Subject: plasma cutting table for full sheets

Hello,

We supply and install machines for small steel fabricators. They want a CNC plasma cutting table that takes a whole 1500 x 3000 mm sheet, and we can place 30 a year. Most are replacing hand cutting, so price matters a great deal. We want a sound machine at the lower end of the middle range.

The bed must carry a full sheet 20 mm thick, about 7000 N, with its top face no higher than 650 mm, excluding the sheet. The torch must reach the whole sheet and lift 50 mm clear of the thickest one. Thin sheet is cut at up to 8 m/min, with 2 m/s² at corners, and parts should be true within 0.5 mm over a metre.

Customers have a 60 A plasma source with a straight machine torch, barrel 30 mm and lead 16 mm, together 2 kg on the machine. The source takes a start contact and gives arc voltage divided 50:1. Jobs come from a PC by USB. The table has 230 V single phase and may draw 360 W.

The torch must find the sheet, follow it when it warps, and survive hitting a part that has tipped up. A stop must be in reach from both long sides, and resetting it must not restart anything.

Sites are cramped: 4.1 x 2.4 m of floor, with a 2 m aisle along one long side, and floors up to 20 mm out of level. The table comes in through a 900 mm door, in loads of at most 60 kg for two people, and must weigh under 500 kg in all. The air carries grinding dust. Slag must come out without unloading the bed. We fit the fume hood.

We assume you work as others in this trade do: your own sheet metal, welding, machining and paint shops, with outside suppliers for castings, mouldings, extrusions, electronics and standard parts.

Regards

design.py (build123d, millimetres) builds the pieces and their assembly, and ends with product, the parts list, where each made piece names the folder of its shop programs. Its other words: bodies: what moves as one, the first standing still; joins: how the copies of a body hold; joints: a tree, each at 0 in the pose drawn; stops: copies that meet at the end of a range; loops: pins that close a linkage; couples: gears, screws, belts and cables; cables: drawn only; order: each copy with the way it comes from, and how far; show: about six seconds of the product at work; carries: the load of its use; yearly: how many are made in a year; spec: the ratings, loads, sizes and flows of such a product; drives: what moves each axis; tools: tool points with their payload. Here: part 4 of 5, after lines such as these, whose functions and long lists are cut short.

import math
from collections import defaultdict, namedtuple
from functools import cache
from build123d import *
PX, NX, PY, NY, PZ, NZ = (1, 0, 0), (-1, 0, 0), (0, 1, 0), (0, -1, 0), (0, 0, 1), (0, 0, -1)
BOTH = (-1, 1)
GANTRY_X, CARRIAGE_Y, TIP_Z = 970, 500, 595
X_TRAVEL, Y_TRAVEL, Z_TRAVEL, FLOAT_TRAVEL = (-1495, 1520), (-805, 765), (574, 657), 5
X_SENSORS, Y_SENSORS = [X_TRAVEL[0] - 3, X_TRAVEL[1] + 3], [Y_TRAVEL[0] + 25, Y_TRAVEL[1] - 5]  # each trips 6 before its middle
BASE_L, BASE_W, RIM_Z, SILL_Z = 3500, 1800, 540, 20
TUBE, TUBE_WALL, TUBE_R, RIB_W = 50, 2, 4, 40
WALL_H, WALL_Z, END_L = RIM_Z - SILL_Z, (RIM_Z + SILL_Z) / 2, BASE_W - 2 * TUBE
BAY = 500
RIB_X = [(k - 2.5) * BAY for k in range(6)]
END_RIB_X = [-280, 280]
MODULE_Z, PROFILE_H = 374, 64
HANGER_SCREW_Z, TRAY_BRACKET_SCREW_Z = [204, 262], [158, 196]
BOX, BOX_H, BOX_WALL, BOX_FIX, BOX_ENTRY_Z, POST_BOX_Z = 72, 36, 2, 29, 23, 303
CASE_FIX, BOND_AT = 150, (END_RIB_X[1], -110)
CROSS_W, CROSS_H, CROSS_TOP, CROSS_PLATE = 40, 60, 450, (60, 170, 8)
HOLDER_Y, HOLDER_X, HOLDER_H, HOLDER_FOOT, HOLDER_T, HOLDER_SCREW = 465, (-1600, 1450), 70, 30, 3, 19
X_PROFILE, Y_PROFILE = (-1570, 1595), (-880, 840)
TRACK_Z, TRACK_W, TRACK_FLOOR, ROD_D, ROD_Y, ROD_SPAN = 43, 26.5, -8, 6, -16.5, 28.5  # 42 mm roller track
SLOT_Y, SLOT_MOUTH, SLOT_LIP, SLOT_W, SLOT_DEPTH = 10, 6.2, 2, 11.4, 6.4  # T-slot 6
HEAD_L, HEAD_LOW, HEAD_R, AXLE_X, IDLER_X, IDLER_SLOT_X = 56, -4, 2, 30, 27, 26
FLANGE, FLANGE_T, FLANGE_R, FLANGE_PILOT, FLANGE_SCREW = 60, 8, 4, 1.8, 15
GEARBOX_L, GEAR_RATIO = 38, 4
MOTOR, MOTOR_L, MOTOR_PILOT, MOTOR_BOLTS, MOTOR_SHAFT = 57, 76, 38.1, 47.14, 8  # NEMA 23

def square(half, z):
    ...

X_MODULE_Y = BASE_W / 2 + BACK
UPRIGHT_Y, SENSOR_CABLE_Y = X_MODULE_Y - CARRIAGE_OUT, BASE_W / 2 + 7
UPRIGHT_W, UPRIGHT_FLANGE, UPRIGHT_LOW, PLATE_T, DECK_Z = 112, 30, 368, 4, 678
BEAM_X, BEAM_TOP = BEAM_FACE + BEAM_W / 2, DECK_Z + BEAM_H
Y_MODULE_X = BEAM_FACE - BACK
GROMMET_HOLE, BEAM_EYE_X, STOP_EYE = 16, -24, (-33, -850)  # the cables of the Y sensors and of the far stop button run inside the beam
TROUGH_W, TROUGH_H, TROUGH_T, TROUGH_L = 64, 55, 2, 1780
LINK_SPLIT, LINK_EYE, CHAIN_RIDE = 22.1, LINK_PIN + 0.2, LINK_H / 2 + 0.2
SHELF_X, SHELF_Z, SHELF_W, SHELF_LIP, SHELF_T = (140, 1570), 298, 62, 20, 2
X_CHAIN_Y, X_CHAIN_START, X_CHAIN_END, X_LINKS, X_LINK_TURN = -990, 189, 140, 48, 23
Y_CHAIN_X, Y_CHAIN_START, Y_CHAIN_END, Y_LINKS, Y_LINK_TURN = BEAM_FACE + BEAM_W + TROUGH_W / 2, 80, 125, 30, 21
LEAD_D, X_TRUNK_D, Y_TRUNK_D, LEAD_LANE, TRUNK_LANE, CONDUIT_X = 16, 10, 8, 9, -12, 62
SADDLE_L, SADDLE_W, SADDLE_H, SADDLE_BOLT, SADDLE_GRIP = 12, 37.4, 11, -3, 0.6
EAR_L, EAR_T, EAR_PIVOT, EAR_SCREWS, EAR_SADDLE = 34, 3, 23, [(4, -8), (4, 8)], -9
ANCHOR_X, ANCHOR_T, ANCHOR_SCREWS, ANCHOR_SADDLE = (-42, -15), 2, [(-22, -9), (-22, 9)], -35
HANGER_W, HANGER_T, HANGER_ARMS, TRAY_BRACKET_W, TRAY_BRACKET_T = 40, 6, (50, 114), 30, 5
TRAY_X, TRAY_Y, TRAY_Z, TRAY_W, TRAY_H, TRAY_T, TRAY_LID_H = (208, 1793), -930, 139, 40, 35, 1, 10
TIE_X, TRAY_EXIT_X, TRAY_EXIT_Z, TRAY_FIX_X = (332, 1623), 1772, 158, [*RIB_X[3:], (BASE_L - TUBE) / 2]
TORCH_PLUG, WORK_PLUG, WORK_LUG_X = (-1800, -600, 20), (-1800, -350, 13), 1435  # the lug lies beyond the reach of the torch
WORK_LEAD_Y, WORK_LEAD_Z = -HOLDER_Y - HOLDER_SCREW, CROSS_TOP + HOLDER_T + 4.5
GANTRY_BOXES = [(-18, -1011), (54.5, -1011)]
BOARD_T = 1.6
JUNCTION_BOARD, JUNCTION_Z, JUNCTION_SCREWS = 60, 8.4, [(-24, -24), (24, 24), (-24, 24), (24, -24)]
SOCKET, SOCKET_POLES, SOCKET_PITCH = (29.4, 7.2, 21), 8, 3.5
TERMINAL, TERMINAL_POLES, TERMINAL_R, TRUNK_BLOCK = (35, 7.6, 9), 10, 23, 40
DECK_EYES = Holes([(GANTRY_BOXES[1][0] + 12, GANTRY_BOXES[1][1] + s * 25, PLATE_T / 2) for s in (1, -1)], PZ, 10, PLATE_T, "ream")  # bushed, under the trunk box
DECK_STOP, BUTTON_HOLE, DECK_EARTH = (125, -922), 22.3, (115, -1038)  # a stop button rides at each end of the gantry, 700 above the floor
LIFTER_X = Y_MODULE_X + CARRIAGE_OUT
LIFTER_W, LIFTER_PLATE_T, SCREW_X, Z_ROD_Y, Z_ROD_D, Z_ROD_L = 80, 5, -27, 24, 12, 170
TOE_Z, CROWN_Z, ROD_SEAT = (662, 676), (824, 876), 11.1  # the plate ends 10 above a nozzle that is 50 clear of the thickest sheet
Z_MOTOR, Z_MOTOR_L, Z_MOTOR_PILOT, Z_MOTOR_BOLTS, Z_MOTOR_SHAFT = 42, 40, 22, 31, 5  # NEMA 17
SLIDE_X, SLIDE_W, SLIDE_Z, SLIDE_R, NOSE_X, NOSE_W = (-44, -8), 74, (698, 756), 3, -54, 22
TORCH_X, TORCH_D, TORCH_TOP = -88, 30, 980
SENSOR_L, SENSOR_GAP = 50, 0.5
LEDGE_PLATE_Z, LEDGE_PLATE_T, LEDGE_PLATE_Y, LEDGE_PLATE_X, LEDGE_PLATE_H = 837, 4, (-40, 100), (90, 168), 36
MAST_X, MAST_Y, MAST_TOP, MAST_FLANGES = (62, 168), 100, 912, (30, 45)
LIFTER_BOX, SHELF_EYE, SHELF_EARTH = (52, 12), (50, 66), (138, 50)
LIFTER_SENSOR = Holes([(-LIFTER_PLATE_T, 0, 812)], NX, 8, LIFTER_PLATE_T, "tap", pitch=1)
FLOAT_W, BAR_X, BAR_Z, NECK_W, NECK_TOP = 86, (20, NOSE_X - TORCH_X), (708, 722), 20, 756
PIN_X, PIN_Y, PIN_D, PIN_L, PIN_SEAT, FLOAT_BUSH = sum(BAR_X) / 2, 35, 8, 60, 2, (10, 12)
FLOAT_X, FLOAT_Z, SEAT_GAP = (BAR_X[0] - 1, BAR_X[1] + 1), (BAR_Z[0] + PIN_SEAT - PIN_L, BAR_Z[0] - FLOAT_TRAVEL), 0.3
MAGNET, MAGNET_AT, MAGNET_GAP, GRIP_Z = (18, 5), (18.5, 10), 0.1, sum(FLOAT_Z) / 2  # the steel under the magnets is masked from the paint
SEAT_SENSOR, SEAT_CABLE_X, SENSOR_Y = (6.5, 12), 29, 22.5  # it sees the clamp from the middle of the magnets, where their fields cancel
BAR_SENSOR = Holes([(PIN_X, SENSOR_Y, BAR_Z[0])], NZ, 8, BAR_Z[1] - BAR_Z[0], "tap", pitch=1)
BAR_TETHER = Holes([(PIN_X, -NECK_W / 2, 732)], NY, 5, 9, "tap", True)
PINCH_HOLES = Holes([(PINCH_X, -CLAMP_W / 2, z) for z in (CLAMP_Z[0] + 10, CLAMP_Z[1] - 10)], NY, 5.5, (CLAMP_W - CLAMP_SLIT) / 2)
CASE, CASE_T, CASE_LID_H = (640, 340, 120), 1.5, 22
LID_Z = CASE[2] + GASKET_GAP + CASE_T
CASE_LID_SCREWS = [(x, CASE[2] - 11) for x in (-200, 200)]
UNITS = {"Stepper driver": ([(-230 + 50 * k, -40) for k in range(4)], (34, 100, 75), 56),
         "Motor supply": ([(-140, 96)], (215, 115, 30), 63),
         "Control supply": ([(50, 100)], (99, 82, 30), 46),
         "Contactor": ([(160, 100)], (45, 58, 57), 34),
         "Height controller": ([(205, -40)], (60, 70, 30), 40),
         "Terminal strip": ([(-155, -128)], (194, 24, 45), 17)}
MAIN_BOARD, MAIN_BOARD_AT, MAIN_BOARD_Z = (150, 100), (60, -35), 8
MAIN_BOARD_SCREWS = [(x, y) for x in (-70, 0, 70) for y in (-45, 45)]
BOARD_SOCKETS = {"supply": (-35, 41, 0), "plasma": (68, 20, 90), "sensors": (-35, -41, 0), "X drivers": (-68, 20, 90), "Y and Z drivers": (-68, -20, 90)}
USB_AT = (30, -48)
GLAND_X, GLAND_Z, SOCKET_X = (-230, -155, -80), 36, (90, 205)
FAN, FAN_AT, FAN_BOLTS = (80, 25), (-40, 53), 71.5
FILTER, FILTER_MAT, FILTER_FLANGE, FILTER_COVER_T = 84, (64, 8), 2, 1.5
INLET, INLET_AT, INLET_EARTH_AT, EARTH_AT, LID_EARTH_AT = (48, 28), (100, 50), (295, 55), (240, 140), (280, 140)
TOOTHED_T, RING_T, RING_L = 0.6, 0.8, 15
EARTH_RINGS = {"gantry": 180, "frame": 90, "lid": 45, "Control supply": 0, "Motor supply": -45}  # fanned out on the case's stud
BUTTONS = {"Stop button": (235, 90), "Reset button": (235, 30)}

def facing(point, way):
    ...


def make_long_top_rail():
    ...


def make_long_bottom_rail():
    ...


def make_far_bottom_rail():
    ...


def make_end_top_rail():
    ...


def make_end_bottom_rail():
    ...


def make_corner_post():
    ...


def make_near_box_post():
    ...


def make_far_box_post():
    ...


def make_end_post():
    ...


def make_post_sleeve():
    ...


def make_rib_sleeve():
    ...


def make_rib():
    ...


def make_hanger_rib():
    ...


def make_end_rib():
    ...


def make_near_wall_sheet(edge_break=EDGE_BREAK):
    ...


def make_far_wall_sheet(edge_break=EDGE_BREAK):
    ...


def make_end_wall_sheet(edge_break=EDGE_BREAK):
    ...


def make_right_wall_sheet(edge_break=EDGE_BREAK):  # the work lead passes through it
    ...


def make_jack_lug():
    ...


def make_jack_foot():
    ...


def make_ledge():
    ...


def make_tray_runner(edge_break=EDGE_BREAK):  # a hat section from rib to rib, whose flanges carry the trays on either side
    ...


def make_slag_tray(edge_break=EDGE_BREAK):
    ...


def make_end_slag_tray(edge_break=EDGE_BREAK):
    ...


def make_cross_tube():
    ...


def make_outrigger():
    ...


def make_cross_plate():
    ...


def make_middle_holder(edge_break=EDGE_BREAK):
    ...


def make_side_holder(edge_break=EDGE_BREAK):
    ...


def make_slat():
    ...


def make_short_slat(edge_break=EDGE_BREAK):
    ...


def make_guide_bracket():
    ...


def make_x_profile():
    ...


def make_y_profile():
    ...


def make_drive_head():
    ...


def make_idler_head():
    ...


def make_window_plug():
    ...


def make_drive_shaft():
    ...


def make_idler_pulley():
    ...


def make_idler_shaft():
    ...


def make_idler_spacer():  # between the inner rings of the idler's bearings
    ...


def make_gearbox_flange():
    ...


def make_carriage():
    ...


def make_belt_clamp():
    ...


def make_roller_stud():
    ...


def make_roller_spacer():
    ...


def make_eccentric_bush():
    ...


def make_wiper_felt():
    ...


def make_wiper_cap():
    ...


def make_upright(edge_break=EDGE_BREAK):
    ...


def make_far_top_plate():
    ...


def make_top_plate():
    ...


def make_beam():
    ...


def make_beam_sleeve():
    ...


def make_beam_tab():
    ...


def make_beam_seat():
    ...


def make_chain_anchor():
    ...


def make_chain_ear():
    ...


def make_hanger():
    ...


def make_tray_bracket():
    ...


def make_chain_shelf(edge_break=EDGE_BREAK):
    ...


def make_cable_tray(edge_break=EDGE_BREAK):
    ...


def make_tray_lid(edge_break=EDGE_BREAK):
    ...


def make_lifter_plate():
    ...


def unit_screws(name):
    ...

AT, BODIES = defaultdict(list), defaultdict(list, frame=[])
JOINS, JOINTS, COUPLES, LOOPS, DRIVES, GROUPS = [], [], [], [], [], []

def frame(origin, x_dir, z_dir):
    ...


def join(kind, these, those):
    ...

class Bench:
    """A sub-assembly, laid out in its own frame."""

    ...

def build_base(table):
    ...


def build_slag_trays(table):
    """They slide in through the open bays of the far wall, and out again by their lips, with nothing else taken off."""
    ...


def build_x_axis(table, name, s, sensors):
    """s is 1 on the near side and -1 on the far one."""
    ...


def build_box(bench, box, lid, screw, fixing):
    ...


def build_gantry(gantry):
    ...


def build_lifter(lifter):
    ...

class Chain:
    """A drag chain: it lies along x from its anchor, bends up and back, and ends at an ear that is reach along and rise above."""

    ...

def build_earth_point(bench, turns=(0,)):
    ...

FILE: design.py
def build_controls(case):
    length, width, height = CASE
    bench = case.aside()
    shell = bench.put("Control case")
    posts = [(MAIN_BOARD_AT[0] + x, MAIN_BOARD_AT[1] + y, 0) for x, y in MAIN_BOARD_SCREWS]
    join("press", bench.fix("Standoff", posts, PZ) + bench.fix("Earth stud", [(*EARTH_AT, 0), (*INLET_EARTH_AT, 0)], PZ), shell)  # self-clinching
    build_earth_point(bench.within(Pos(*EARTH_AT, CASE_T)), EARTH_RINGS.values())
    build_earth_point(bench.within(Pos(*INLET_EARTH_AT, CASE_T)))
    bench.put("Fan", frame((CASE_T - length / 2, *FAN_AT), PY, PX), way=PX)
    for s in BOTH:  # a filter where the air goes in and one where it leaves; the screws of the first also hold the fan
        vent = bench.within(frame((s * length / 2, *FAN_AT), PY, (s, 0, 0)))
        holder = vent.put("Filter frame")
        vent.fix("Tapping screw 4.8x13", square(FAN_BOLTS / 2, FILTER_FLANGE), PZ)
        vent.put("Filter mat")
        join("press", vent.put("Filter cover"), holder)
    bench.put("Mains inlet", frame((length / 2, *INLET_AT), PY, PX), way=PX)
    bench.fix("Tapping screw 3.5x9.5", [(length / 2 + 3, INLET_AT[0], INLET_AT[1] + s * (INLET[1] / 2 + 6)) for s in BOTH], PX)
    for piece, places in (("Cable gland", GLAND_X), ("Panel socket", SOCKET_X)):
        bench.fix(piece, [(x, -width / 2, GLAND_Z) for x in places], NY)
    bench.fix("Panel nut M16", [(x, CASE_T - width / 2, GLAND_Z) for x in GLAND_X + SOCKET_X], PY)
    for name, (centres, _, _) in UNITS.items():
        bench.put(name, *[Pos(x, y, CASE_T) for x, y in centres], travel=height)
        bench.fix("Tapping screw 3.5x6.5", [(x, y, CASE_T + 2) for x, y in unit_screws(name)], PZ)
    card = bench.aside(Pos(*MAIN_BOARD_AT, MAIN_BOARD_Z))
    board = card.put("Interface board")
    join("solder", card.put("Board socket", *[Pos(x, y, BOARD_T) * Rot(0, 0, turn) for x, y, turn in BOARD_SOCKETS.values()]), board)
    bench.take("interface board", card, travel=height)
    bench.fix("Button screw M3x6", [(x, y, MAIN_BOARD_Z + BOARD_T) for x, y, _ in posts], PZ)
    case.take("control box", bench)
    case.fix("Tapping screw 4.8x13", [(x, s * CASE_FIX, CASE_T) for x in END_RIB_X for s in BOTH], PZ)
    build_earth_point(case.within(Pos(*BOND_AT, CASE_T)))
    lid = case.aside(Pos(0, 0, LID_Z))
    panel = lid.put("Control lid")
    join("glue", lid.put("Lid gasket", Pos(0, 0, -CASE_T), way=NZ), panel)
    join("press", lid.fix("Earth stud", [(*LID_EARTH_AT, 0)], NZ), panel)  # self-clinching
    build_earth_point(lid.within(frame((*LID_EARTH_AT, -CASE_T), PX, NZ)))
    for name, at in BUTTONS.items():
        lid.put(name, Pos(*at))
    lid.fix("Panel nut M22", [(*at, -CASE_T) for at in BUTTONS.values()], NZ, 50)
    case.take("control lid", lid)
    for s in BOTH:
        case.fix("Tapping screw 3.5x9.5", [(x, s * (width / 2 + CASE_T), z) for x, z in CASE_LID_SCREWS], (0, s, 0))


def slide_joint(name, on, moves, at, axis, travel, pose, **more):
    JOINTS.append({"name": name, "type": "slide", "on": on, "moves": moves, "at": at, "axis": axis, "range": [v - pose for v in travel], **more})


table = Bench()
gantry = table.within(Pos(GANTRY_X, 0), "gantry")
lifter = gantry.within(Pos(LIFTER_X, CARRIAGE_Y), "carriage")
torch = lifter.within(Pos(TORCH_X, 0), "float")
work_lug = table.within(Pos(WORK_LUG_X, WORK_LEAD_Y, CROSS_TOP + HOLDER_T) * Rot(0, 0, 180))
controls = table.within(frame((BASE_L / 2, 0, WALL_Z), PY, PX))
slide_joint("X", "frame", "gantry", gantry.point((0, ROD_Y - X_MODULE_Y, MODULE_Z + TRACK_Z)), PX, X_TRAVEL, GANTRY_X)
slide_joint("Y", "gantry", "carriage", gantry.point((Y_MODULE_X + ROD_Y, CARRIAGE_Y, BEAM_TOP - TRACK_Z)), PY, Y_TRAVEL, CARRIAGE_Y)
slide_joint("Z", "carriage", "slide", lifter.point((SCREW_X, 0, sum(SLIDE_Z) / 2)), PZ, Z_TRAVEL, TIP_Z)
slide_joint("float", "slide", "float", torch.point((PIN_X, 0, sum(FLOAT_Z) / 2)), PZ, (0, FLOAT_TRAVEL), 0, holds_by="load")

build_base(table)
build_x_axis(table, "near X", 1, X_SENSORS[1:])
build_x_axis(table, "far X", -1, X_SENSORS)
join("glue", table.put("Wire saddle", *[frame((x + BAY / 2, SENSOR_CABLE_Y, MODULE_Z), PX, NZ) for x in RIB_X[:-1]], way=NZ), ["X profile-2"])
build_gantry(gantry)
build_lifter(lifter)
build_controls(controls)
for hand in BOTH:
    build_box(table.within(frame(((BASE_L - TUBE) / 2, hand * BASE_W / 2, POST_BOX_Z), NZ, (0, hand, 0))), "Post box", "Box lid", "Tapping screw 4.2x9.5", PX)
for box_at, box_name in zip(GANTRY_BOXES, ("Y motor box", "Trunk box")):
    build_box(gantry.within(Pos(*box_at, DECK_Z)), box_name, "Box lid", "Button screw M4x8", PX)
build_box(lifter.within(Pos(*LIFTER_BOX, LEDGE_PLATE_Z)), "Lifter box", "Lifter box lid", "Button screw M4x8", PY)

rack = table.aside()
chain_shelf = rack.put("Chain shelf", Pos(0, X_CHAIN_Y, SHELF_Z))
join("weld", rack.put("Hanger", *[Pos(x, -BASE_W / 2) for x in RIB_X[3:]], way=NZ), chain_shelf)
table.take("chain shelf", rack, NY)
table.fix("Tapping screw 4.8x13", [(x, -BASE_W / 2 - HANGER_T, z) for x in RIB_X[3:] for z in HANGER_SCREW_Z], NY)
table.put("Tray bracket", Pos(TRAY_FIX_X[-1], -BASE_W / 2), way=NY)
table.fix("Tapping screw 4.8x13", [(TRAY_FIX_X[-1], -BASE_W / 2 - TRAY_BRACKET_T, z) for z in TRAY_BRACKET_SCREW_Z], NY)
trunking = table.within(Pos(0, TRAY_Y, TRAY_Z))
cable_tray = trunking.put("Cable tray", way=NY)
join("snap", trunking.put("Tray grommet", facing((TRAY_EXIT_X, TRAY_W / 2 - TRAY_T, TRAY_EXIT_Z - TRAY_Z), PY), way=PY), cable_tray)
trunking.fix("Button screw M5x8", [(x, 0, TRAY_T) for x in TRAY_FIX_X], PZ, 50)
tray_lid = trunking.put("Tray lid", Pos(0, 0, TRAY_H + TRAY_T), path=[[0, 0, 12], [0, -80, 0]])
join("tie", trunking.put("Cable tie", *[Pos(x, 0) for x in TIE_X], in_place="tied"), cable_tray + tray_lid)

x_pivot, y_pivot = SHELF_Z + CHAIN_RIDE, DECK_Z + TROUGH_T + CHAIN_RIDE
x_chain = Chain("X", table.within(Pos(X_CHAIN_START, X_CHAIN_Y, x_pivot)), "gantry", X_LINKS, X_LINK_TURN,
                GANTRY_X + X_CHAIN_END - X_CHAIN_START, DECK_Z + EAR_PIVOT - x_pivot).build("X cable saddle", 1, SHELF_T, PLATE_T)
y_chain = Chain("Y", gantry.within(Pos(Y_CHAIN_X, Y_CHAIN_START, y_pivot) * Rot(0, 0, 90)), "carriage", Y_LINKS, Y_LINK_TURN,
                CARRIAGE_Y + Y_CHAIN_END - Y_CHAIN_START, MAST_TOP + EAR_PIVOT - y_pivot).build("Y cable saddle", -1, TROUGH_T, LEDGE_PLATE_T)
table.put("Torch plug", facing(TORCH_PLUG, PY))
table.put("Work plug", facing(WORK_PLUG, PY))
build_slag_trays(table)


# ======== Cables

CABLES = []
BLACK, GREY, CREAM, EARTH = "black rubber", "#8b8d8a plastic", "#e6e5de plastic", "#9ab52a plastic"
LIVE_AND_NEUTRAL, PLUS_AND_MINUS = ("brown plastic", "blue plastic"), ("red plastic", "black plastic")


def cable(d, finish, *runs):
    CABLES.append({"d": d, "finish": finish, "through": [point for points in runs for point in points]})


def run(bench, radius, *corners):
    """A cable's way from corner to corner, each rounded to the radius."""
    corners = [Vector(p) for p in corners]
    marks = [(corners[0], (corners[1] - corners[0]).normalized())]
    for before, corner, after in zip(corners, corners[1:], corners[2:]):
        u, v = (corner - before).normalized(), (after - corner).normalized()
        half = math.radians(u.get_angle(v)) / 2
        crest = [(corner + (v - u).normalized() * radius * (1 / math.cos(half) - 1), (u + v).normalized())] if half > 0.4 else []
        reach = radius * max(math.tan(half), 0.2)
        marks += [(corner - u * reach, u), *crest, (corner + v * reach, v)]
    marks.append((corners[-1], (corners[-1] - corners[-2]).normalized()))
    return [[bench.body, bench.point(p), bench.way(way)] for p, way in marks]


def landing(over, out, d, up=PZ, high=0):
    """A cable's last corners in a junction box: in through the wall that lies out from the terminal, and down onto the terminal's top."""
    drop = BOX_ENTRY_Z + high - d / 2 - JUNCTION_Z - BOARD_T - TERMINAL[2]
    return [Vector(over) + Vector(out) * (BOX / 2 - BOX_WALL - TERMINAL_R), Vector(over) - Vector(out) * 2 - Vector(up) * drop]


def wire_machine():
    plug = TERMINAL_R
    (motor_x, box_y), (trunk_x, _) = GANTRY_BOXES
    deck, gland_x, strip_z = DECK_Z + BOX_ENTRY_Z, BASE_L / 2 + GLAND_Z, WALL_Z + UNITS["Terminal strip"][0][0][1] - UNITS["Terminal strip"][1][1] / 2
    x_grip, y_grip = (pivot - CHAIN_RIDE + ANCHOR_T + SADDLE_H for pivot in (x_pivot, y_pivot))

    # Torch lead: current, pilot arc and air, from the plasma source through both chains to the torch
    lane_y, lane_x = X_CHAIN_Y + LEAD_LANE, Y_CHAIN_X + LEAD_LANE
    cable(LEAD_D, BLACK,
          run(table, 150, TORCH_PLUG, (TORCH_PLUG[0], -985, LEAD_D / 2), (-260, -985, LEAD_D / 2), (-165, -985, 30), (-65, -982, 109), (45, lane_y, 257))[:-1],
          run(table, 75, (23, lane_y - 1, 227), (86, lane_y, x_grip), (X_CHAIN_START - 15, lane_y, x_grip)), x_chain.lane(LEAD_LANE),
          run(gantry, 50, (X_CHAIN_END, lane_y, deck), (101, lane_y, deck), (lane_x, -TROUGH_L / 2, y_grip), (lane_x, Y_CHAIN_START - 15, y_grip)), y_chain.lane(-LEAD_LANE),
          run(lifter, 55, (lane_x - LIFTER_X, Y_CHAIN_END, MAST_TOP + EAR_PIVOT), (lane_x - LIFTER_X, 20, MAST_TOP + EAR_PIVOT)),
          run(torch, 52, (130, -145, 940), (50, -145, 950), (15, -100, TORCH_TOP + 54), (0, 0, TORCH_TOP + 54), (0, 0, TORCH_TOP)))  # a free loop of 550 takes the Z stroke
    # Work lead: from the right end of a slat holder out through the wall, and back to the plasma source under the slag trays
    x, y, z = work_lug.point((-26, 0, 4.5))
    down = BASE_L / 2 + 8
    cable(8, BLACK, run(table, 25, (x, y, z), (down, y, z), (down, y, 4), (WORK_PLUG[0], y, 4), WORK_PLUG))

    # X motors and X sensors, to the box on each corner post and on to the control box
    motor_plug, post_x, sensor_z = X_PROFILE[1] + AXLE_X + MOTOR / 2 + 5.5, (BASE_L - TUBE) / 2, MODULE_Z - 3.5
    plug_reach = FLANGE_T - HEAD_LOW + GEARBOX_L + MOTOR_L - 24
    for s, gland_y in zip(BOTH, GLAND_X[::2]):
        y, rear, bay = s * (BASE_W / 2 + BOX_ENTRY_Z), s * (X_MODULE_Y - SLOT_Y - 7), s * (BASE_W / 2 - 15)
        cable(6, CREAM, run(table, 20, (motor_plug, y, MODULE_Z - plug_reach), (motor_plug, y, POST_BOX_Z), *landing((post_x - plug, y, POST_BOX_Z), NX, 6, (0, s, 0))))
        round_tray = [(post_x, y, 240), (post_x, TRAY_Y - 30, 185), (post_x - 6, TRAY_Y - 30, 120)] if s < 0 else [(post_x, y, 240)]
        cable(8, CREAM, run(table, 28, (post_x, y, POST_BOX_Z - plug), *round_tray, (1705, s * 918, 4), (gland_x, s * 700, 4), (gland_x, gland_y, 4), (gland_x, gland_y, strip_z)))
        to_box = lambda k: [(1680, bay, sensor_z - 8 * k), (1680, y + 4 * k - 2, sensor_z - 5 * k), (post_x, y + 4 * k - 2, sensor_z - 5 * k),
                            *landing((post_x, y + 4 * k - 2, POST_BOX_Z + plug), PZ, 4, (0, s, 0), s * (4 * k - 2))]
        cable(4, GREY, run(table, 14, (X_SENSORS[1], rear, sensor_z), (X_SENSORS[1], bay, sensor_z), *to_box(0)))
        if s > 0:
            under = [(x, y, sensor_z - 8) for x, y in ((-1440, bay), (-1380, SENSOR_CABLE_Y), (1380, SENSOR_CABLE_Y), (1440, bay))]
            cable(4, GREY, run(table, 14, (X_SENSORS[0], rear, sensor_z), (X_SENSORS[0], bay, sensor_z), *under, *to_box(1)))

    # Trunk for Y and Z: round the corner of the table, along the tray, through the conduit and the X chain to the gantry
    lane_y = X_CHAIN_Y + TRUNK_LANE
    loop = run(table, 74, (TRAY_X[0] + 20, TRAY_Y, TRAY_EXIT_Z), (TRAY_X[0] - 20, TRAY_Y, TRAY_EXIT_Z), (CONDUIT_X, lane_y, TRAY_EXIT_Z), (CONDUIT_X, lane_y, x_grip), (X_CHAIN_START - 12, lane_y, x_grip))
    cable(20, GREY, loop[:-2])
    cable(X_TRUNK_D, BLACK,
          run(table, 33, (gland_x, GLAND_X[1], strip_z), (gland_x, GLAND_X[1], 5), (TRAY_EXIT_X, GLAND_X[1] - 55, 5), (TRAY_EXIT_X, -780, 5), (TRAY_EXIT_X, -780, TRAY_EXIT_Z),
              (TRAY_EXIT_X, TRAY_Y - 8, TRAY_EXIT_Z), (TRAY_EXIT_X - 100, TRAY_Y - 8, TRAY_EXIT_Z)), loop, x_chain.lane(TRUNK_LANE),
          run(gantry, 33, (X_CHAIN_END, lane_y, deck), (trunk_x + TRUNK_BLOCK / 3, lane_y, deck)))

    # Y motor and Y sensors
    cable(8, BLACK, run(gantry, 26, (trunk_x - TRUNK_BLOCK / 3, box_y - 10, deck), (motor_x + plug, box_y - 10, deck)))
    y = Y_PROFILE[0] - AXLE_X - MOTOR / 2 - 5.5
    cable(6, CREAM, run(gantry, 24, (Y_MODULE_X, y, BEAM_TOP + plug_reach), (Y_MODULE_X, y, 835), (-85, box_y, 760), (-85, box_y, deck),
                        *landing((motor_x - plug, box_y, deck), NX, 6)))
    for s, y in zip(BOTH, Y_SENSORS[::-1]):
        x, z, floor = BEAM_EYE_X + 3, deck + 2 * s, DECK_Z + TUBE_WALL + 4 + 2 * s
        cable(4, GREY, run(gantry, 14, (Y_MODULE_X + SLOT_Y + 7, y, BEAM_TOP + 3.5), (x, y, BEAM_TOP + 7), (x, y, floor), (motor_x, -850, floor), (motor_x, -900, z),
                           *landing((motor_x, box_y + plug, z), PY, 4, high=2 * s)))

    # Z trunk through the Y chain; Z motor, Z home sensor and float sensor
    lane_x, (box_x, y), z = Y_CHAIN_X + TRUNK_LANE, LIFTER_BOX, LEDGE_PLATE_Z + BOX_ENTRY_Z
    cable(Y_TRUNK_D, BLACK,
          run(gantry, 26, (trunk_x - 12, box_y + TRUNK_BLOCK / 3, deck), (trunk_x - 12, -958, deck), (lane_x, -920, y_grip), (lane_x, Y_CHAIN_START, y_grip)), y_chain.lane(-TRUNK_LANE),
          run(lifter, 26, *[(lane_x - LIFTER_X, *p) for p in ((Y_CHAIN_END, MAST_TOP + EAR_PIVOT), (78, MAST_TOP + EAR_PIVOT), (66, z), (y, z))], (box_x + plug, y, z)))
    top = CROWN_Z[1] + Z_MOTOR_L - 6
    cable(5, BLACK, run(lifter, 17, (SCREW_X, -Z_MOTOR / 2 - 6, top), (SCREW_X, -54, top), (box_x - 10, -54, z), *landing((box_x - 10, y - plug, z), NY, 5)))
    eye_x, home_z = SHELF_EYE[0], LIFTER_SENSOR.at[0][2]
    cable(4, BLACK, run(lifter, 13, (SENSOR_L - LIFTER_PLATE_T - 2.3, 0, home_z), (eye_x + 15, 0, home_z), (*SHELF_EYE, home_z), (*SHELF_EYE, z - 2),
                        *landing((eye_x, y + plug, z - 2), PY, 4, high=-2)))
    (x, side, _), slide = BAR_SENSOR.at[0], torch.within(body="slide")
    cable(4, BLACK, run(slide, 13, (x, side, BAR_Z[0] + SENSOR_GAP + SENSOR_L), (x, side, 771)),
          run(lifter, 14, (-50, 70, 881), (-45, 70, 916), (15, 70, 916), (20, 70, z + 2), (eye_x, 70, z + 2), *landing((eye_x, y + plug, z + 2), PY, 4, high=2)))

    # Seat sensor, and the tether that catches a torch which is knocked off
    cable(2.5, BLACK, run(torch, 10, (SEAT_CABLE_X, -SEAT_SENSOR[0] / 2, GRIP_Z), (SEAT_CABLE_X, -side, GRIP_Z), (SEAT_CABLE_X, -side, BAR_Z[1] + 4)),
          run(lifter, 12, (-50, -70, 856), (-45, -70, 891), (20, -70, 891), (box_x + 12, -70, z), *landing((box_x + 12, y - plug, z), NY, 2.5)))
    on_clamp, on_neck = (Vector(p) + (0, -2.4, RING_L) for p in (PINCH_HOLES.at[1], *BAR_TETHER.at))
    cable(1.5, "steel", run(torch, 10, on_clamp, on_clamp + (0, 0, 65), on_neck + (0, 0, 27))[:-1], run(slide, 10, on_neck + (0, 0, 6), on_neck))

    # Earth of gantry and lifter, from the earth cores of the trunks
    x, under, above = DECK_EYES.at[1][0], DECK_Z - PLATE_T - 3, LEDGE_PLATE_Z + 3
    cable(2.5, EARTH, run(gantry, 8, (DECK_EARTH[0] - RING_L, DECK_EARTH[1], under), (x, DECK_EARTH[1], under), (x, box_y - TRUNK_BLOCK / 2 - 1, DECK_Z + JUNCTION_Z + 5)))
    x, side = SHELF_EARTH[0] - RING_L, y + 15
    cable(2.5, EARTH, run(lifter, 8, (x, SHELF_EARTH[1], above), (x - 10, SHELF_EARTH[1], above), (x - 16, side, z), *landing((box_x + plug, side, z), PX, 2.5)))

    # The gantry's stop buttons, in series: from the trunk box to the near one, and inside the beam to the far one
    x, side, _ = DECK_EYES.at[0]
    (stop_x, stop_y), z, floor = DECK_STOP, DECK_Z - 16, DECK_Z + TUBE_WALL + 2.5
    cable(4, BLACK, run(gantry, 13, (stop_x, stop_y - 11, z), (stop_x, stop_y - 30, z), (x, side + 3, z), (x, box_y + TRUNK_BLOCK / 2 + 1.5, DECK_Z + JUNCTION_Z + 5)))
    half = [(stop_x - 11, stop_y, z), (80, stop_y, z), (*STOP_EYE, z), (*STOP_EYE, floor + 22), (STOP_EYE[0], -760, floor)]
    cable(4, BLACK, run(gantry, 13, *half, *[(x, -y, z) for x, y, z in half[::-1]]))


def wire_controls():
    def terminal(unit, row, pole, copy=0):
        (x, y), (_, width, height) = UNITS[unit][0][copy], UNITS[unit][1]
        return [(x + 5 * (pole - 2.5), y + row * (width - 8) / 2, CASE_T + height)]

    def socket(name, pole):
        x, y, turn = BOARD_SOCKETS[name]
        return [tuple((Pos(*MAIN_BOARD_AT, MAIN_BOARD_Z + BOARD_T + SOCKET[2]) * Pos(x, y) * Rot(0, 0, turn) * Pos(SOCKET_PITCH * (pole - 4.5), 0)).position)]

    def tab(point, way):
        return [point, tuple(Vector(point) + Vector(way) * 16)]

    def ring(at, z, turn=0):
        way = Vector(NX).rotate(Axis.Z, turn)
        return tab(tuple(Vector(*at, z) + way * RING_L), way)

    def wire(d, finish, start, end, height):
        """Straight out of one terminal, across the box at a height, and straight into the other."""
        cable(d, finish, run(controls, 3.3 * d, *start, (*start[-1][:2], height), (*end[-1][:2], height), *end[::-1]))

    inlet = lambda y, z: tab((CASE[0] / 2 - 45, INLET_AT[0] + y, INLET_AT[1] + z), NX)
    button = lambda name, x, y: [(BUTTONS[name][0] + x, BUTTONS[name][1] + y, LID_Z - 42)]
    panel = lambda k, x: tab((SOCKET_X[k] + x, 12 - CASE[1] / 2, GLAND_Z), PY)
    for k, (mains, direct) in enumerate(zip(LIVE_AND_NEUTRAL, PLUS_AND_MINUS)):
        wire(2.5, mains, inlet(8 + 5 * k, 5), terminal("Contactor", 1, k), 74 + 3 * k)
        wire(2.5, mains, terminal("Contactor", 1, k), terminal("Control supply", 1, k), 70 + 3 * k)
        wire(2.5, mains, terminal("Contactor", -1, k), terminal("Motor supply", 1, k), 78 + 3 * k)
        for n in range(4):
            wire(2.5, direct, terminal("Motor supply", -1, 3 * k + min(n, 2)), terminal("Stepper driver", 1, k + 1, n), 87 + 3 * k)
        wire(2, direct, terminal("Control supply", -1, k), socket("supply", 1 + k), 44 + 3 * k)
        wire(2, direct, socket("supply", 3 + k), tab((CASE_T + FAN[1] / 2 - CASE[0] / 2 + 4 * k, FAN_AT[0] + FAN[0] / 2, FAN_AT[1]), PY), 108 + 3 * k)
        wire(2, direct, socket("plasma", 1 + k), terminal("Height controller", 1, k), 44 + 3 * k)
    stud = {name: ring(EARTH_AT, CASE_T + 3 + k * RING_T, turn) for k, (name, turn) in enumerate(EARTH_RINGS.items())}
    wire(2.5, EARTH, inlet(20, -6), ring(INLET_EARTH_AT, CASE_T + 3), 64)
    wire(2.5, EARTH, stud["gantry"], terminal("Terminal strip", 1, 15), 76)
    wire(2.5, EARTH, stud["frame"], ring(BOND_AT, CASE_T + 3), 40)
    wire(2.5, EARTH, stud["lid"], ring(LID_EARTH_AT, LID_Z - CASE_T - 3), 80)
    for k, supply in enumerate(("Control supply", "Motor supply")):
        wire(2.5, EARTH, stud[supply], terminal(supply, 1, 2), 64 + 3 * k)
    for n, (name, pole) in enumerate((("X drivers", 2.5), ("Y and Z drivers", 2.5), ("Y and Z drivers", 6.5), ("X drivers", 6.5))):
        wire(4, GREY, socket(name, pole), terminal("Stepper driver", 1, 4.5, n), 110 - 5 * n)
        wire(5, GREY, terminal("Stepper driver", -1, 3, n), terminal("Terminal strip", 1, 10 * n - 12), 96)
    wire(5, GREY, socket("sensors", 4.5), terminal("Terminal strip", 1, 20), 66)
    wire(4, GREY, socket("plasma", 4), terminal("Height controller", 1, 4), 52)  # up, down, arc established
    wire(4, GREY, socket("plasma", 7.5), panel(1, -3), 70)  # torch start
    wire(4, GREY, terminal("Height controller", -1, 3), panel(1, 3), 65)  # divided arc voltage
    usb = (MAIN_BOARD_AT[0] + USB_AT[0], MAIN_BOARD_AT[1] + USB_AT[1], MAIN_BOARD_Z + BOARD_T + 2)
    cable(4, BLACK, run(controls, 14, *tab(usb, NY), *panel(0, 0)[::-1]))
    # Stop circuit: 24 V, stop button, the gantry's two by way of the terminal strip, reset button with the contactor's own contact across it, coil, 0 V
    for start, end, height in ((terminal("Control supply", -1, 4), button("Stop button", -5, 4), 64),
                               (button("Stop button", 5, -4), terminal("Terminal strip", 1, 17), 68),
                               (terminal("Terminal strip", 1, 16), button("Reset button", 5, 0), 62),
                               (button("Reset button", 5, 0), terminal("Contactor", 1, 5), 70),
                               (button("Reset button", -5, 0), terminal("Contactor", -1, 5), 70),
                               (button("Reset button", -5, 0), terminal("Contactor", -1, 4), 73),
                               (terminal("Contactor", -1, 4), socket("supply", 8), 67),
                               (terminal("Contactor", 1, 4), terminal("Control supply", -1, 5), 86)):
        wire(2, PLUS_AND_MINUS[0], start, end, height)


wire_machine()
wire_controls()



def travel_to(places, seconds):
    """Steps through the places (X, Y), with both chains rolling along."""
    return [{"move": {"X": x, "Y": y, **x_chain.pose(x), **y_chain.pose(y)}, "seconds": round(seconds / len(places), 4), "steady": True} for x, y in places]


def straight(*corners):
    """Places along the lines from corner to corner, about a chain link apart."""
    legs = [(Vector(a), Vector(b), math.ceil(abs(b[0] - a[0]) / 47)) for a, b in zip(corners, corners[1:])]
    return [[round(v, 2) for v in a + (b - a) * (k / count)][:2] for a, b, count in legs for k in range(1, count + 1)]


RING = [(round(-180 * math.sin(math.radians(a)), 2), round(180 * math.cos(math.radians(a)) - 180, 2)) for a in range(12, 361, 12)]
SHOW = [{"move": {"Z": -12}, "seconds": 0.4}, {"move": {"Z": -15.5, "float": 3.5}, "seconds": 0.2}, {"move": {"Z": -10.5, "float": 0}, "seconds": 0.2},
        *travel_to(RING, 2), {"move": {"Z": 30}, "seconds": 0.4}, *travel_to(straight((0, 0), (540, 255), (-2455, -1275), (0, 0)), 4.5),
        {"move": {"Z": 55}, "seconds": 0.3}]  # in rapids the nozzle hangs below the lifter, so that a tipped part meets the breakaway first


# ======== Pieces

STEEL, SHEET_STEEL, GALVANISED, FREE_CUTTING = "mild steel S235", "steel DC01", "galvanised steel DX51D", "free-cutting steel 11SMnPb30"
ALUMINIUM, BEARING_STEEL, GEAR_STEEL = "aluminium 6061-T6", "bearing steel 100Cr6", "case-hardening steel 16MnCr5"
BLUE, RED, WHITE, BRIGHT = "#0c3a86 paint", "#c8200f paint", "#e6e5de plastic", "aluminium"
STEPPER, Z_STEPPER = "stepper motor NEMA 23, 57 x 76, 1.8 Nm, 3 A", "stepper motor NEMA 17, 42 x 40, 0.4 Nm, 1.7 A"
GEARBOX, SCREW_SET = "planetary gearbox 60, 4:1, with clamp hub and keyed shaft", "lead screw Tr12x4 with machined end and bronze flange nut"
MILL_SCALE = "blackened steel"  # bare hot-rolled steel, with no coat
TRACK_ROLLER = "track roller bearing LFR50/8-6-2RS"


def made(folder, material, finish):
    return {"folder": folder, "material": material, "finish": finish}


def bought(name, material, finish, grams, *threads):
    return {"bought": name, "material": material, "finish": finish, "grams": grams, "threads": list(threads)}


def thread(male, d, pitch, start, end):
    return {"male": male, "d": d, "pitch": pitch, "from": start, "to": end}


PIECES = {
    "Long top rail": made("long_top_rail", STEEL, BLUE),
    "Long bottom rail": made("long_bottom_rail", STEEL, BLUE),
    "Far bottom rail": made("far_bottom_rail", STEEL, BLUE),
    "End top rail": made("end_top_rail", STEEL, BLUE),
    "End bottom rail": made("end_bottom_rail", STEEL, BLUE),
    "Corner post": made("corner_post", STEEL, BLUE),
    "Near box post": made("near_box_post", STEEL, BLUE),
    "Far box post": made("far_box_post", STEEL, BLUE),
    "End post": made("end_post", STEEL, BLUE),
    "Rib": made("rib", STEEL, BLUE),
    "Hanger rib": made("hanger_rib", STEEL, BLUE),
    "End rib": made("end_rib", STEEL, BLUE),
    "Post sleeve": made("post_sleeve", STEEL, BLUE),
    "Rib sleeve": made("rib_sleeve", STEEL, BLUE),
    "Near wall sheet": made("near_wall_sheet", SHEET_STEEL, BLUE),
    "Far wall sheet": made("far_wall_sheet", SHEET_STEEL, BLUE),
    "End wall sheet": made("end_wall_sheet", SHEET_STEEL, BLUE),
    "Right wall sheet": made("right_wall_sheet", SHEET_STEEL, BLUE),
    "Jack lug": made("jack_lug", STEEL, BLUE),
    "Jack foot": made("jack_foot", STEEL, BLUE),
    "Ledge": made("ledge", STEEL, BLUE),
    "Cross tube": made("cross_tube", STEEL, BLUE),
    "Outrigger": made("outrigger", STEEL, BLUE),
    "Cross plate": made("cross_plate", STEEL, BLUE),
    "Guide bracket": made("guide_bracket", STEEL, BLUE),
    "Hanger": made("hanger", STEEL, BLUE),
    "Tray bracket": made("tray_bracket", STEEL, BLUE),
    "Chain shelf": made("chain_shelf", STEEL, BLUE),
    "Slag tray": made("slag_tray", GALVANISED, "zinc steel"),
    "End slag tray": made("end_slag_tray", GALVANISED, "zinc steel"),
    "Tray runner": made("tray_runner", GALVANISED, "zinc steel"),
    "Middle holder": made("middle_holder", GALVANISED, "zinc steel"),
    "Side holder": made("side_holder", GALVANISED, "zinc steel"),
    "Cable tray": made("cable_tray", GALVANISED, "zinc steel"),
    "Tray lid": made("tray_lid", GALVANISED, "zinc steel"),
    "Slat": made("slat", STEEL, MILL_SCALE),
    "Short slat": made("short_slat", STEEL, MILL_SCALE),
    "X profile": {**made("x_profile", "aluminium 6063-T6", BRIGHT), "set": True},
    "Y profile": {**made("y_profile", "aluminium 6063-T6", BRIGHT), "set": True},
    "Drive head": made("drive_head", ALUMINIUM, BRIGHT),
    "Idler head": made("idler_head", ALUMINIUM, BRIGHT),
    "Gearbox flange": made("gearbox_flange", ALUMINIUM, BRIGHT),
    "Carriage": made("carriage", ALUMINIUM, BRIGHT),
    "Belt clamp": made("belt_clamp", ALUMINIUM, BRIGHT),
    "Idler pulley": made("idler_pulley", ALUMINIUM, BRIGHT),
    "Wiper cap": made("wiper_cap", ALUMINIUM, BRIGHT),
    "Drive shaft": made("drive_shaft", "steel C45", "blackened steel"),
    "Idler shaft": made("idler_shaft", "steel C45", "blackened steel"),
    "Idler spacer": made("idler_spacer", FREE_CUTTING, "blackened steel"),
    "Roller stud": made("roller_stud", "steel C45", "blackened steel"),
    "Roller spacer": made("roller_spacer", FREE_CUTTING, "blackened steel"),
    "Eccentric bush": made("eccentric_bush", FREE_CUTTING, "blackened steel"),
    "Wiper felt": made("wiper_felt", "felt", "felt"),
    "Window plug": made("window_plug", "silicone", "#3f94cf plastic"),
    "Upright": made("upright", STEEL, RED),
    "Top plate": made("top_plate", STEEL, RED),
    "Far top plate": made("far_top_plate", STEEL, RED),
    "Beam": made("beam", STEEL, RED),
    "Beam sleeve": made("beam_sleeve", STEEL, RED),
    "Beam tab": made("beam_tab", STEEL, RED),
    "Beam seat": made("beam_seat", STEEL, RED),
    "Chain anchor": made("chain_anchor", STEEL, RED),
    "Chain ear": made("chain_ear", STEEL, RED),
    "Lifter plate": made("lifter_plate", STEEL, RED),
    "Float block": made("float_block", STEEL, RED),
    "Lifter shelf": made("lifter_shelf", STEEL, RED),
    "Chain mast": made("chain_mast", STEEL, RED),
    "Chain trough": made("chain_trough", SHEET_STEEL, RED),
    "Lifter cover": made("lifter_cover", SHEET_STEEL, RED),
    "Lifter top block": made("lifter_top_block", ALUMINIUM, BRIGHT),
    "Lifter slide": made("lifter_slide", ALUMINIUM, BRIGHT),
    "Lifter bottom block": made("lifter_bottom_block", ALUMINIUM, RED),
    "Float base": made("float_base", ALUMINIUM, RED),
    "Torch clamp": made("torch_clamp", ALUMINIUM, RED),
    "X cable saddle": made("x_cable_saddle", "acetal (POM)", "black plastic"),
    "Y cable saddle": made("y_cable_saddle", "acetal (POM)", "black plastic"),
    "Saddle spacer": made("saddle_spacer", "acetal (POM)", "black plastic"),
    "Control case": made("control_case", SHEET_STEEL, "light grey paint"),
    "Control lid": made("control_lid", SHEET_STEEL, "light grey paint"),
    "Interface board": made("interface_board", "FR4", "green plastic"),
    "Junction board": made("junction_board", "FR4", "green plastic"),
    "Steel sheet": {"bought": "hot-rolled steel sheet 3 mm, the work", "material": STEEL, "finish": "#9a917f paint", "prop": True},
    "X guide rod": bought("hardened and ground shaft 6 h6 x 3165", "hardened shaft steel", "steel", 702),
    "Y guide rod": bought("hardened and ground shaft 6 h6 x 1720", "hardened shaft steel", "steel", 382),
    "Z guide rod": bought("hardened and ground shaft 12 h6 x 170", "hardened shaft steel", "chrome", 151),
    "X belt": bought("toothed belt 10 AT5, polyurethane with steel cords, cut to 6565", "TPU", "black rubber", 220),
    "Y belt": bought("toothed belt 10 AT5, polyurethane with steel cords, cut to 3675", "TPU", "black rubber", 125),
    "Drive pulley": bought("timing pulley 24 AT5, flanged, bore 17", ALUMINIUM, BRIGHT, 28, *[thread(False, 5, 0.8, (0, s * 17, 0), (0, s * 8.5, 0)) for s in BOTH]),
    "Roller": bought(TRACK_ROLLER, BEARING_STEEL, "steel", 17),
    "Roller race": bought(TRACK_ROLLER, BEARING_STEEL, "steel", 8),
    "Gearbox case": bought(GEARBOX, ALUMINIUM, BRIGHT, 380),
    "Gearbox sun": bought(GEARBOX, GEAR_STEEL, "steel", 45),
    "Gearbox carrier": bought(GEARBOX, GEAR_STEEL, "steel", 125),
    "Motor stator": bought(STEPPER, "steel", "black paint", 700),
    "Motor end bell": bought(STEPPER, ALUMINIUM, BRIGHT, 70),
    "Motor rotor": bought(STEPPER, "steel", "steel", 280),
    "Motor plug": bought("keyed plug, 4 poles, 3.81 pitch, 8 A", "PA6", "#3c8a62 plastic", 5),
    "Z motor stator": bought(Z_STEPPER, "steel", "black paint", 195, *[thread(False, 3, 0.5, (x, y, 0), (x, y, 5)) for x, y, _ in square(Z_MOTOR_BOLTS / 2, 0)]),
    "Z motor end bell": bought(Z_STEPPER, ALUMINIUM, BRIGHT, 25),
    "Z motor rotor": bought(Z_STEPPER, "steel", "steel", 60),
    "Z motor plug": bought("keyed plug, 4 poles, 2.5 pitch, 3 A", "PA6", "black plastic", 1.2),
    "Lead screw": bought(SCREW_SET, "steel C45", "steel", 100, thread(True, 8, 1, (0, 0, CROWN_Z[0] + 12), (0, 0, CROWN_Z[0] + 20))),
    "Lead nut": bought(SCREW_SET, "phosphor bronze", "bronze", 42),
    "Screw lock nut": bought("bearing lock nut M8x1 with collar", "steel", "blackened steel", 3, thread(False, 8, 1, (0, 0, 0), (0, 0, 7))),
    "Coupling": bought("flexible beam coupling 19 x 25 with clamp hubs, bores 5 and 6", ALUMINIUM, BRIGHT, 15),
    "Ball bushing": bought("linear ball bushing KH1228-PP", BEARING_STEEL, "steel", 19),
    "Float bush": bought("sintered bronze bush 8 x 10 x 12", "sintered bronze", "bronze", 2.3),
    "Cable bush": bought("plastic bush 4 x 6 x 14", "PA6", "black plastic", 0.25),
    "Deck bush": bought("plastic bush 8 x 10 x 4", "PA6", "black plastic", 0.13),
    "Float pin": bought("shoulder screw ISO 7379 8 x 60, M6", "alloy steel 42CrMo4", "steel", 31, thread(True, 6, 1, (0, 0, 0), (0, 0, -11))),
    "Torch body": bought("machine plasma torch 60 A, barrel 30", "phenolic laminate", "black plastic", 650, thread(True, 22, 1.5, (0, 0, 36), (0, 0, 46)), thread(False, 8, 1, (0, 0, 36), (0, 0, 44))),
    "Electrode": bought("plasma electrode with hafnium insert", "copper", "copper", 12, thread(True, 8, 1, (0, 0, 36), (0, 0, 43))),
    "Swirl ring": bought("plasma swirl ring", "ceramic", "#c9a66b plastic", 4),
    "Nozzle": bought("plasma nozzle 1.1", "copper", "copper", 14),
    "Retaining cap": bought("plasma retaining cap", "brass C360", "black plastic", 35, thread(False, 22, 1.5, (0, 0, 45.5), (0, 0, 35)), thread(True, 18, 1, (0, 0, 13), (0, 0, 19))),
    "Shield": bought("plasma shield", "copper", "copper", 14, thread(False, 18, 1, (0, 0, 19), (0, 0, 12))),
    "Torch plug": bought("central torch plug for current, air and pilot arc", "PA6", "black plastic", 120),
    "Axis sensor": bought("flat inductive sensor 24 V, PNP, range 3", "PBT-GF30", "black plastic", 15),
    "Barrel sensor": bought("inductive sensor M8x1, 24 V, PNP, range 2 on all metals", "stainless steel 303", "nickel", 15, thread(True, 8, 1, (0, 0, 0), (0, 0, SENSOR_L - 4))),
    "Seat sensor": bought("short inductive sensor 6.5 x 12 with side cable, 24 V, PNP, range 1.5 on all metals", "stainless steel 303", "nickel", 3),
    "Wire saddle": bought("self-adhesive wire saddle 8 x 12", "PA6", "black plastic", 0.7),
    "Buffer": bought("rubber buffer 10 x 8 with M4 stud", "rubber NR", "black rubber", 2, thread(True, 4, 0.7, (0, 0, 0), (0, 0, -6))),
    "Head cap": bought("ribbed blanking plug 42", "LDPE", "black plastic", 3),
    "Beam plug": bought("ribbed tube plug 80 x 40", "LDPE", "#c8200f plastic", 14),
    "Beam cable plug": bought("ribbed tube plug 80 x 40 with a cable hole", "LDPE", "#c8200f plastic", 14),
    "Bore ring": {**bought("snap ring SB 16 for bores", "spring steel", "blackened steel", 0.6), "flexible": True},
    "Shaft ring": {**bought("circlip DIN 471 17 x 1", "spring steel", "blackened steel", 1), "flexible": True},
    "Slot nut": bought("T-slot nut M5 for slot 6", "steel", "zinc steel", 5, thread(False, 5, 0.8, (0, 0, -0.4), (0, 0, -6))),
    "Chain link": bought("drag chain link 19 x 38, pitch 43", "PA6-GF30", "black plastic", 21),
    "Cable tie": {**bought("cable tie 7.6 x 200", "PA6", "white plastic", 2), "flexible": True},
    "Wall grommet": bought("rubber grommet for a 16 hole in sheet 1.5", "rubber EPDM", "black rubber", 1.5),
    "Tray grommet": bought("rubber grommet for a 16 hole in sheet 1", "rubber EPDM", "black rubber", 1.5),
    "Beam grommet": bought("rubber grommet for a 16 hole in sheet 2", "rubber EPDM", "black rubber", 1.5),
    "Shelf grommet": bought("rubber grommet for a 16 hole in sheet 4", "rubber EPDM", "black rubber", 1.5),
    "Post box": bought("junction box 72 x 72 x 39, four entries", "ABS V0", WHITE, 35),
    "Y motor box": bought("junction box 72 x 72 x 39, entries for a motor", "ABS V0", WHITE, 35),

    "Trunk box": bought("junction box 72 x 72 x 39, entries for a trunk cable", "ABS V0", WHITE, 35),
    "Lifter box": bought("junction box 72 x 72 x 39, black", "ABS V0", "black plastic", 35),
    "Box lid": bought("junction box lid 72 x 72", "ABS V0", WHITE, 17),
    "Lifter box lid": bought("junction box lid 72 x 72, black", "ABS V0", "black plastic", 17),
    "Stepper driver": bought("stepper driver DM556, 20 to 50 V, 5.6 A", ALUMINIUM, "black paint", 280),
    "Motor supply": bought("enclosed power supply 230 V to 48 V, 350 W", ALUMINIUM, BRIGHT, 760),
    "Control supply": bought("enclosed power supply 230 V to 24 V, 35 W", ALUMINIUM, BRIGHT, 230),
    "Contactor": bought("contactor 9 A with auxiliary contact, coil 24 V 3 W", "PA6 V0", "grey plastic", 180),
    "Height controller": bought("torch height controller 24 V 2 W, isolated input 50:1", "ABS V0", "grey plastic", 110),
    "Terminal strip": bought("terminal strip, 36 poles, 2.5 mm2, 24 A", "PA6 V0", "grey plastic", 260),
    "Fan": bought("fan 80 x 25, 24 V 2 W", "PBT-GF30", "black plastic", 75),
    "Filter frame": bought("frame of a fan filter 80", "ABS V0", "black plastic", 20),
    "Filter mat": bought("air filter mat G4, 64 x 64 x 8", "felt", "felt", 2),
    "Filter cover": bought("snap-on grille of a fan filter 80", "ABS V0", "black plastic", 12),
    "Lid gasket": bought("self-adhesive EPDM foam tape 10 x 3, 1920 long", "foam", "black rubber", 8),
    "Mains inlet": bought("mains inlet C14 230 V with filter, switch and fuse 4 A", "PA6 V0", "black plastic", 90),
    "Panel socket": bought("keyed panel socket GX16, 6 poles", "zinc", "nickel", 12, thread(True, 16, 1.5, (0, 0, 0), (0, 0, -12))),
    "Panel nut M16": bought("panel lock nut M16x1.5", "PA6", "grey plastic", 2, thread(False, 16, 1.5, (0, 0, 0), (0, 0, 4))),
    "Panel nut M22": bought("panel lock nut M22x1.5", "PA6", "grey plastic", 2, thread(False, 22, 1.5, (0, 0, 0), (0, 0, 4))),
    "Stop button": bought("emergency stop button 22, latching, 2 NC, 24 V 3 A", "PA6 V0", "red plastic", 60, thread(True, 22, 1.5, (0, 0, 0), (0, 0, -42))),
    "Gantry stop button": bought("emergency stop button 22, short sealed body, latching, 2 NC, 24 V 3 A", "PA6 V0", "red plastic", 40,
                                 thread(True, 22, 1.5, (0, 0, 0), (0, 0, -20))),
    "Reset button": bought("push button 22, NO, 24 V 3 A", "PA6 V0", "blue plastic", 40, thread(True, 22, 1.5, (0, 0, 0), (0, 0, -42))),
    "Cable gland": {"bought": "GLAND M16"},
    "Drive bearing inner ring": {"bought": "BEARING 6903"},
    "Drive bearing outer ring": {"bought": "BEARING 6903"},
    "Steady bearing inner ring": {"bought": "BEARING 6803"},
    "Steady bearing outer ring": {"bought": "BEARING 6803"},
    "Idler bearing inner ring": {"bought": "BEARING 6900"},
    "Idler bearing outer ring": {"bought": "BEARING 6900"},
    "Screw bearing inner ring": {"bought": "BEARING 688"},
    "Screw bearing outer ring": {"bought": "BEARING 688"},
    "Idler clip": {"bought": "DIN6799 8"},
    "Magnet": {"bought": "MAGNET 18x5"},
    "Seat ball": {"bought": "BALL 5"},
    "Standoff": {"bought": "STANDOFF M3x8"},
    "Earth stud": {"bought": "STUD M5x16"},
    "Jack screw": {"bought": "ROD M12x120", "finish": "zinc steel"},
    "Board socket": bought("board header with keyed screw plug, 8 poles, 3.5 pitch, 8 A", "PA6 V0", "#3c8a62 plastic", 8),
    "Screw terminal": bought("board screw terminal, 10 poles, 3.5 pitch, side entry, 17 A", "PA6 V0", "#3c8a62 plastic", 5),
    "Trunk block": bought("feed-through terminal block, 20 poles, side entry, 8 A", "PA6 V0", "#3c8a62 plastic", 35),
    "Frame earth stud": bought("weld stud ISO 13918 PT M5 x 16", STEEL, "copper", 2.2, thread(True, 5, 0.8, (0, 0, 1.5), (0, 0, 16))),
    "Toothed washer": bought("toothed lock washer DIN 6797 A 5.3", "spring steel", "zinc steel", 0.2),
    "Ring terminal": bought("ring terminal DIN 46234 5-2.5", "copper", "nickel", 0.9),
    "Tether eye": bought("swaged eye 5.3 for wire rope 1.5", "stainless steel 304", "steel", 1),
    "Cable lug": bought("cable lug 10 mm2 for M5", "copper", "nickel", 8),
    "Work plug": bought("welding cable plug 10-25, 200 A", "rubber NBR", "black rubber", 55),
    "Thin nut M12": {"bought": "ISO4035 M12", "finish": "zinc steel"},
    "Thin nut M8": {"bought": "ISO4035 M8"},
    "Thin nut M6": {"bought": "ISO4035 M6"},
    "Sensor nut": {"bought": "ISO4035 M8x1"},
    "Lock nut M5": {"bought": "ISO7040 M5", "finish": "zinc steel"},
    "Lock nut M8": {"bought": "ISO7040 M8", "finish": "zinc steel"},
    "Cap screw M3x12": {"bought": "ISO4762 M3x12", "finish": "zinc steel"},
    "Cap screw M3x25": {"bought": "ISO4762 M3x25", "finish": "zinc steel"},
    "Cap screw M4x8": {"bought": "ISO4762 M4x8", "finish": "zinc steel"},
    "Cap screw M4x12": {"bought": "ISO4762 M4x12", "finish": "zinc steel"},
    "Cap screw M4x20": {"bought": "ISO4762 M4x20", "finish": "zinc steel"},
    "Cap screw M4x30": {"bought": "ISO4762 M4x30", "finish": "zinc steel"},
    "Cap screw M4x50": {"bought": "ISO4762 M4x50", "finish": "zinc steel"},
    "Cap screw M5x16": {"bought": "ISO4762 M5x16", "finish": "zinc steel"},
    "Cap screw M5x20": {"bought": "ISO4762 M5x20", "finish": "zinc steel"},
    "Cap screw M5x35": {"bought": "ISO4762 M5x35", "finish": "zinc steel"},
    "Cap screw M5x45": {"bought": "ISO4762 M5x45", "finish": "zinc steel"},
    "Button screw M3x6": {"bought": "ISO7380 M3x6", "finish": "zinc steel"},
    "Button screw M3x10": {"bought": "ISO7380 M3x10", "finish": "zinc steel"},
    "Button screw M4x8": {"bought": "ISO7380 M4x8", "finish": "zinc steel"},
    "Button screw M5x8": {"bought": "ISO7380 M5x8", "finish": "zinc steel"},
    "Button screw M5x12": {"bought": "ISO7380 M5x12", "finish": "zinc steel"},
    "Button screw M5x16": {"bought": "ISO7380 M5x16", "finish": "zinc steel"},
    "Button screw M6x12": {"bought": "ISO7380 M6x12", "finish": "zinc steel"},
    "Button screw M6x16": {"bought": "ISO7380 M6x16", "finish": "zinc steel"},
    "Countersunk screw M6x16": {"bought": "ISO10642 M6x16", "finish": "zinc steel"},
    "Hex bolt M6x12": {"bought": "ISO4017 M6x12", "finish": "zinc steel"},
    "Hex bolt M6x65": {"bought": "ISO4017 M6x65", "finish": "zinc steel"},
    "Hex bolt M8x100": {"bought": "ISO4017 M8x100", "finish": "zinc steel"},
    "Hex bolt M10x120": {"bought": "ISO4017 M10x120", "finish": "zinc steel"},
    "Set screw M5x8": {"bought": "ISO4026 M5x8", "finish": "zinc steel"},
    "Tapping screw 2.9x6.5": {"bought": "TAPPING 2.9x6.5", "finish": "zinc steel"},
    "Tapping screw 3.5x6.5": {"bought": "TAPPING 3.5x6.5", "finish": "zinc steel"},
    "Tapping screw 3.5x9.5": {"bought": "TAPPING 3.5x9.5", "finish": "zinc steel"},
    "Tapping screw 4.2x9.5": {"bought": "TAPPING 4.2x9.5", "finish": "zinc steel"},
    "Tapping screw 4.8x13": {"bought": "TAPPING 4.8x13", "finish": "zinc steel"},
    "Tapping screw 4.8x19": {"bought": "TAPPING 4.8x19", "finish": "zinc steel"},
    "Dowel 4x12": {"bought": "ISO2338 4x12"},
    "Dowel 5x20": {"bought": "ISO2338 5x20"},
    "Nut M10": {"bought": "ISO4032 M10", "finish": "zinc steel"},
    "Contact washer M8": bought("serrated contact washer NF E 25-511 M8, 8.2 x 18 x 1.4", "spring steel", "zinc steel", 2.2),
    "Contact washer M10": bought("serrated contact washer NF E 25-511 M10, 10.2 x 22 x 1.6", "spring steel", "zinc steel", 3.7),
    "Conical washer M8": bought("conical washer DIN 6796 8, 8.4 x 18 x 2", "spring steel", "blackened steel", 3.1),
}

if __name__ == "__main__":
    assembly = Compound(children=[
        *[at * make_long_top_rail() for at in AT["Long top rail"]],  # Long top rail
        *[at * make_long_bottom_rail() for at in AT["Long bottom rail"]],  # Long bottom rail
        *[at * make_far_bottom_rail() for at in AT["Far bottom rail"]],  # Far bottom rail
        *[at * make_end_top_rail() for at in AT["End top rail"]],  # End top rail
        *[at * make_end_bottom_rail() for at in AT["End bottom rail"]],  # End bottom rail
        *[at * make_corner_post() for at in AT["Corner post"]],  # Corner post
        *[at * make_near_box_post() for at in AT["Near box post"]],  # Near box post
        *[at * make_far_box_post() for at in AT["Far box post"]],  # Far box post
        *[at * make_end_post() for at in AT["End post"]],  # End post
        *[at * make_rib() for at in AT["Rib"]],  # Rib
        *[at * make_hanger_rib() for at in AT["Hanger rib"]],  # Hanger rib
        *[at * make_end_rib() for at in AT["End rib"]],  # End rib
        *[at * make_post_sleeve() for at in AT["Post sleeve"]],  # Post sleeve
        *[at * make_rib_sleeve() for at in AT["Rib sleeve"]],  # Rib sleeve
        *[at * make_near_wall_sheet() for at in AT["Near wall sheet"]],  # Near wall sheet
        *[at * make_far_wall_sheet() for at in AT["Far wall sheet"]],  # Far wall sheet
        *[at * make_end_wall_sheet() for at in AT["End wall sheet"]],  # End wall sheet
        *[at * make_right_wall_sheet() for at in AT["Right wall sheet"]],  # Right wall sheet
        *[at * make_jack_lug() for at in AT["Jack lug"]],  # Jack lug
        *[at * make_jack_foot() for at in AT["Jack foot"]],  # Jack foot
        *[at * make_ledge() for at in AT["Ledge"]],  # Ledge
        *[at * make_cross_tube() for at in AT["Cross tube"]],  # Cross tube
        *[at * make_outrigger() for at in AT["Outrigger"]],  # Outrigger
        *[at * make_cross_plate() for at in AT["Cross plate"]],  # Cross plate
        *[at * make_guide_bracket() for at in AT["Guide bracket"]],  # Guide bracket
        *[at * make_hanger() for at in AT["Hanger"]],  # Hanger
        *[at * make_tray_bracket() for at in AT["Tray bracket"]],  # Tray bracket
        *[at * make_chain_shelf() for at in AT["Chain shelf"]],  # Chain shelf
        *[at * make_slag_tray() for at in AT["Slag tray"]],  # Slag tray
        *[at * make_end_slag_tray() for at in AT["End slag tray"]],  # End slag tray
        *[at * make_tray_runner() for at in AT["Tray runner"]],  # Tray runner
        *[at * make_middle_holder() for at in AT["Middle holder"]],  # Middle holder
        *[at * make_side_holder() for at in AT["Side holder"]],  # Side holder
        *[at * make_cable_tray() for at in AT["Cable tray"]],  # Cable tray
        *[at * make_tray_lid() for at in AT["Tray lid"]],  # Tray lid
        *[at * make_slat() for at in AT["Slat"]],  # Slat
        *[at * make_short_slat() for at in AT["Short slat"]],  # Short slat
        *[at * make_x_profile() for at in AT["X profile"]],  # X profile
        *[at * make_y_profile() for at in AT["Y profile"]],  # Y profile
        *[at * make_drive_head() for at in AT["Drive head"]],  # Drive head
        *[at * make_idler_head() for at in AT["Idler head"]],  # Idler head
        *[at * make_gearbox_flange() for at in AT["Gearbox flange"]],  # Gearbox flange
        *[at * make_carriage() for at in AT["Carriage"]],  # Carriage
        *[at * make_belt_clamp() for at in AT["Belt clamp"]],  # Belt clamp
        *[at * make_idler_pulley() for at in AT["Idler pulley"]],  # Idler pulley
        *[at * make_wiper_cap() for at in AT["Wiper cap"]],  # Wiper cap
        *[at * make_drive_shaft() for at in AT["Drive shaft"]],  # Drive shaft
        *[at * make_idler_shaft() for at in AT["Idler shaft"]],  # Idler shaft
        *[at * make_idler_spacer() for at in AT["Idler spacer"]],  # Idler spacer
        *[at * make_roller_stud() for at in AT["Roller stud"]],  # Roller stud
        *[at * make_roller_spacer() for at in AT["Roller spacer"]],  # Roller spacer
        *[at * make_eccentric_bush() for at in AT["Eccentric bush"]],  # Eccentric bush
        *[at * make_wiper_felt() for at in AT["Wiper felt"]],  # Wiper felt
        *[at * make_window_plug() for at in AT["Window plug"]],  # Window plug
        *[at * make_upright() for at in AT["Upright"]],  # Upright
        *[at * make_top_plate() for at in AT["Top plate"]],  # Top plate
        *[at * make_far_top_plate() for at in AT["Far top plate"]],  # Far top plate
        *[at * make_beam() for at in AT["Beam"]],  # Beam
        *[at * make_beam_sleeve() for at in AT["Beam sleeve"]],  # Beam sleeve
        *[at * make_beam_tab() for at in AT["Beam tab"]],  # Beam tab
        *[at * make_beam_seat() for at in AT["Beam seat"]],  # Beam seat
        *[at * make_chain_anchor() for at in AT["Chain anchor"]],  # Chain anchor
        *[at * make_chain_ear() for at in AT["Chain ear"]],  # Chain ear
        *[at * make_lifter_plate() for at in AT["Lifter plate"]],  # Lifter plate
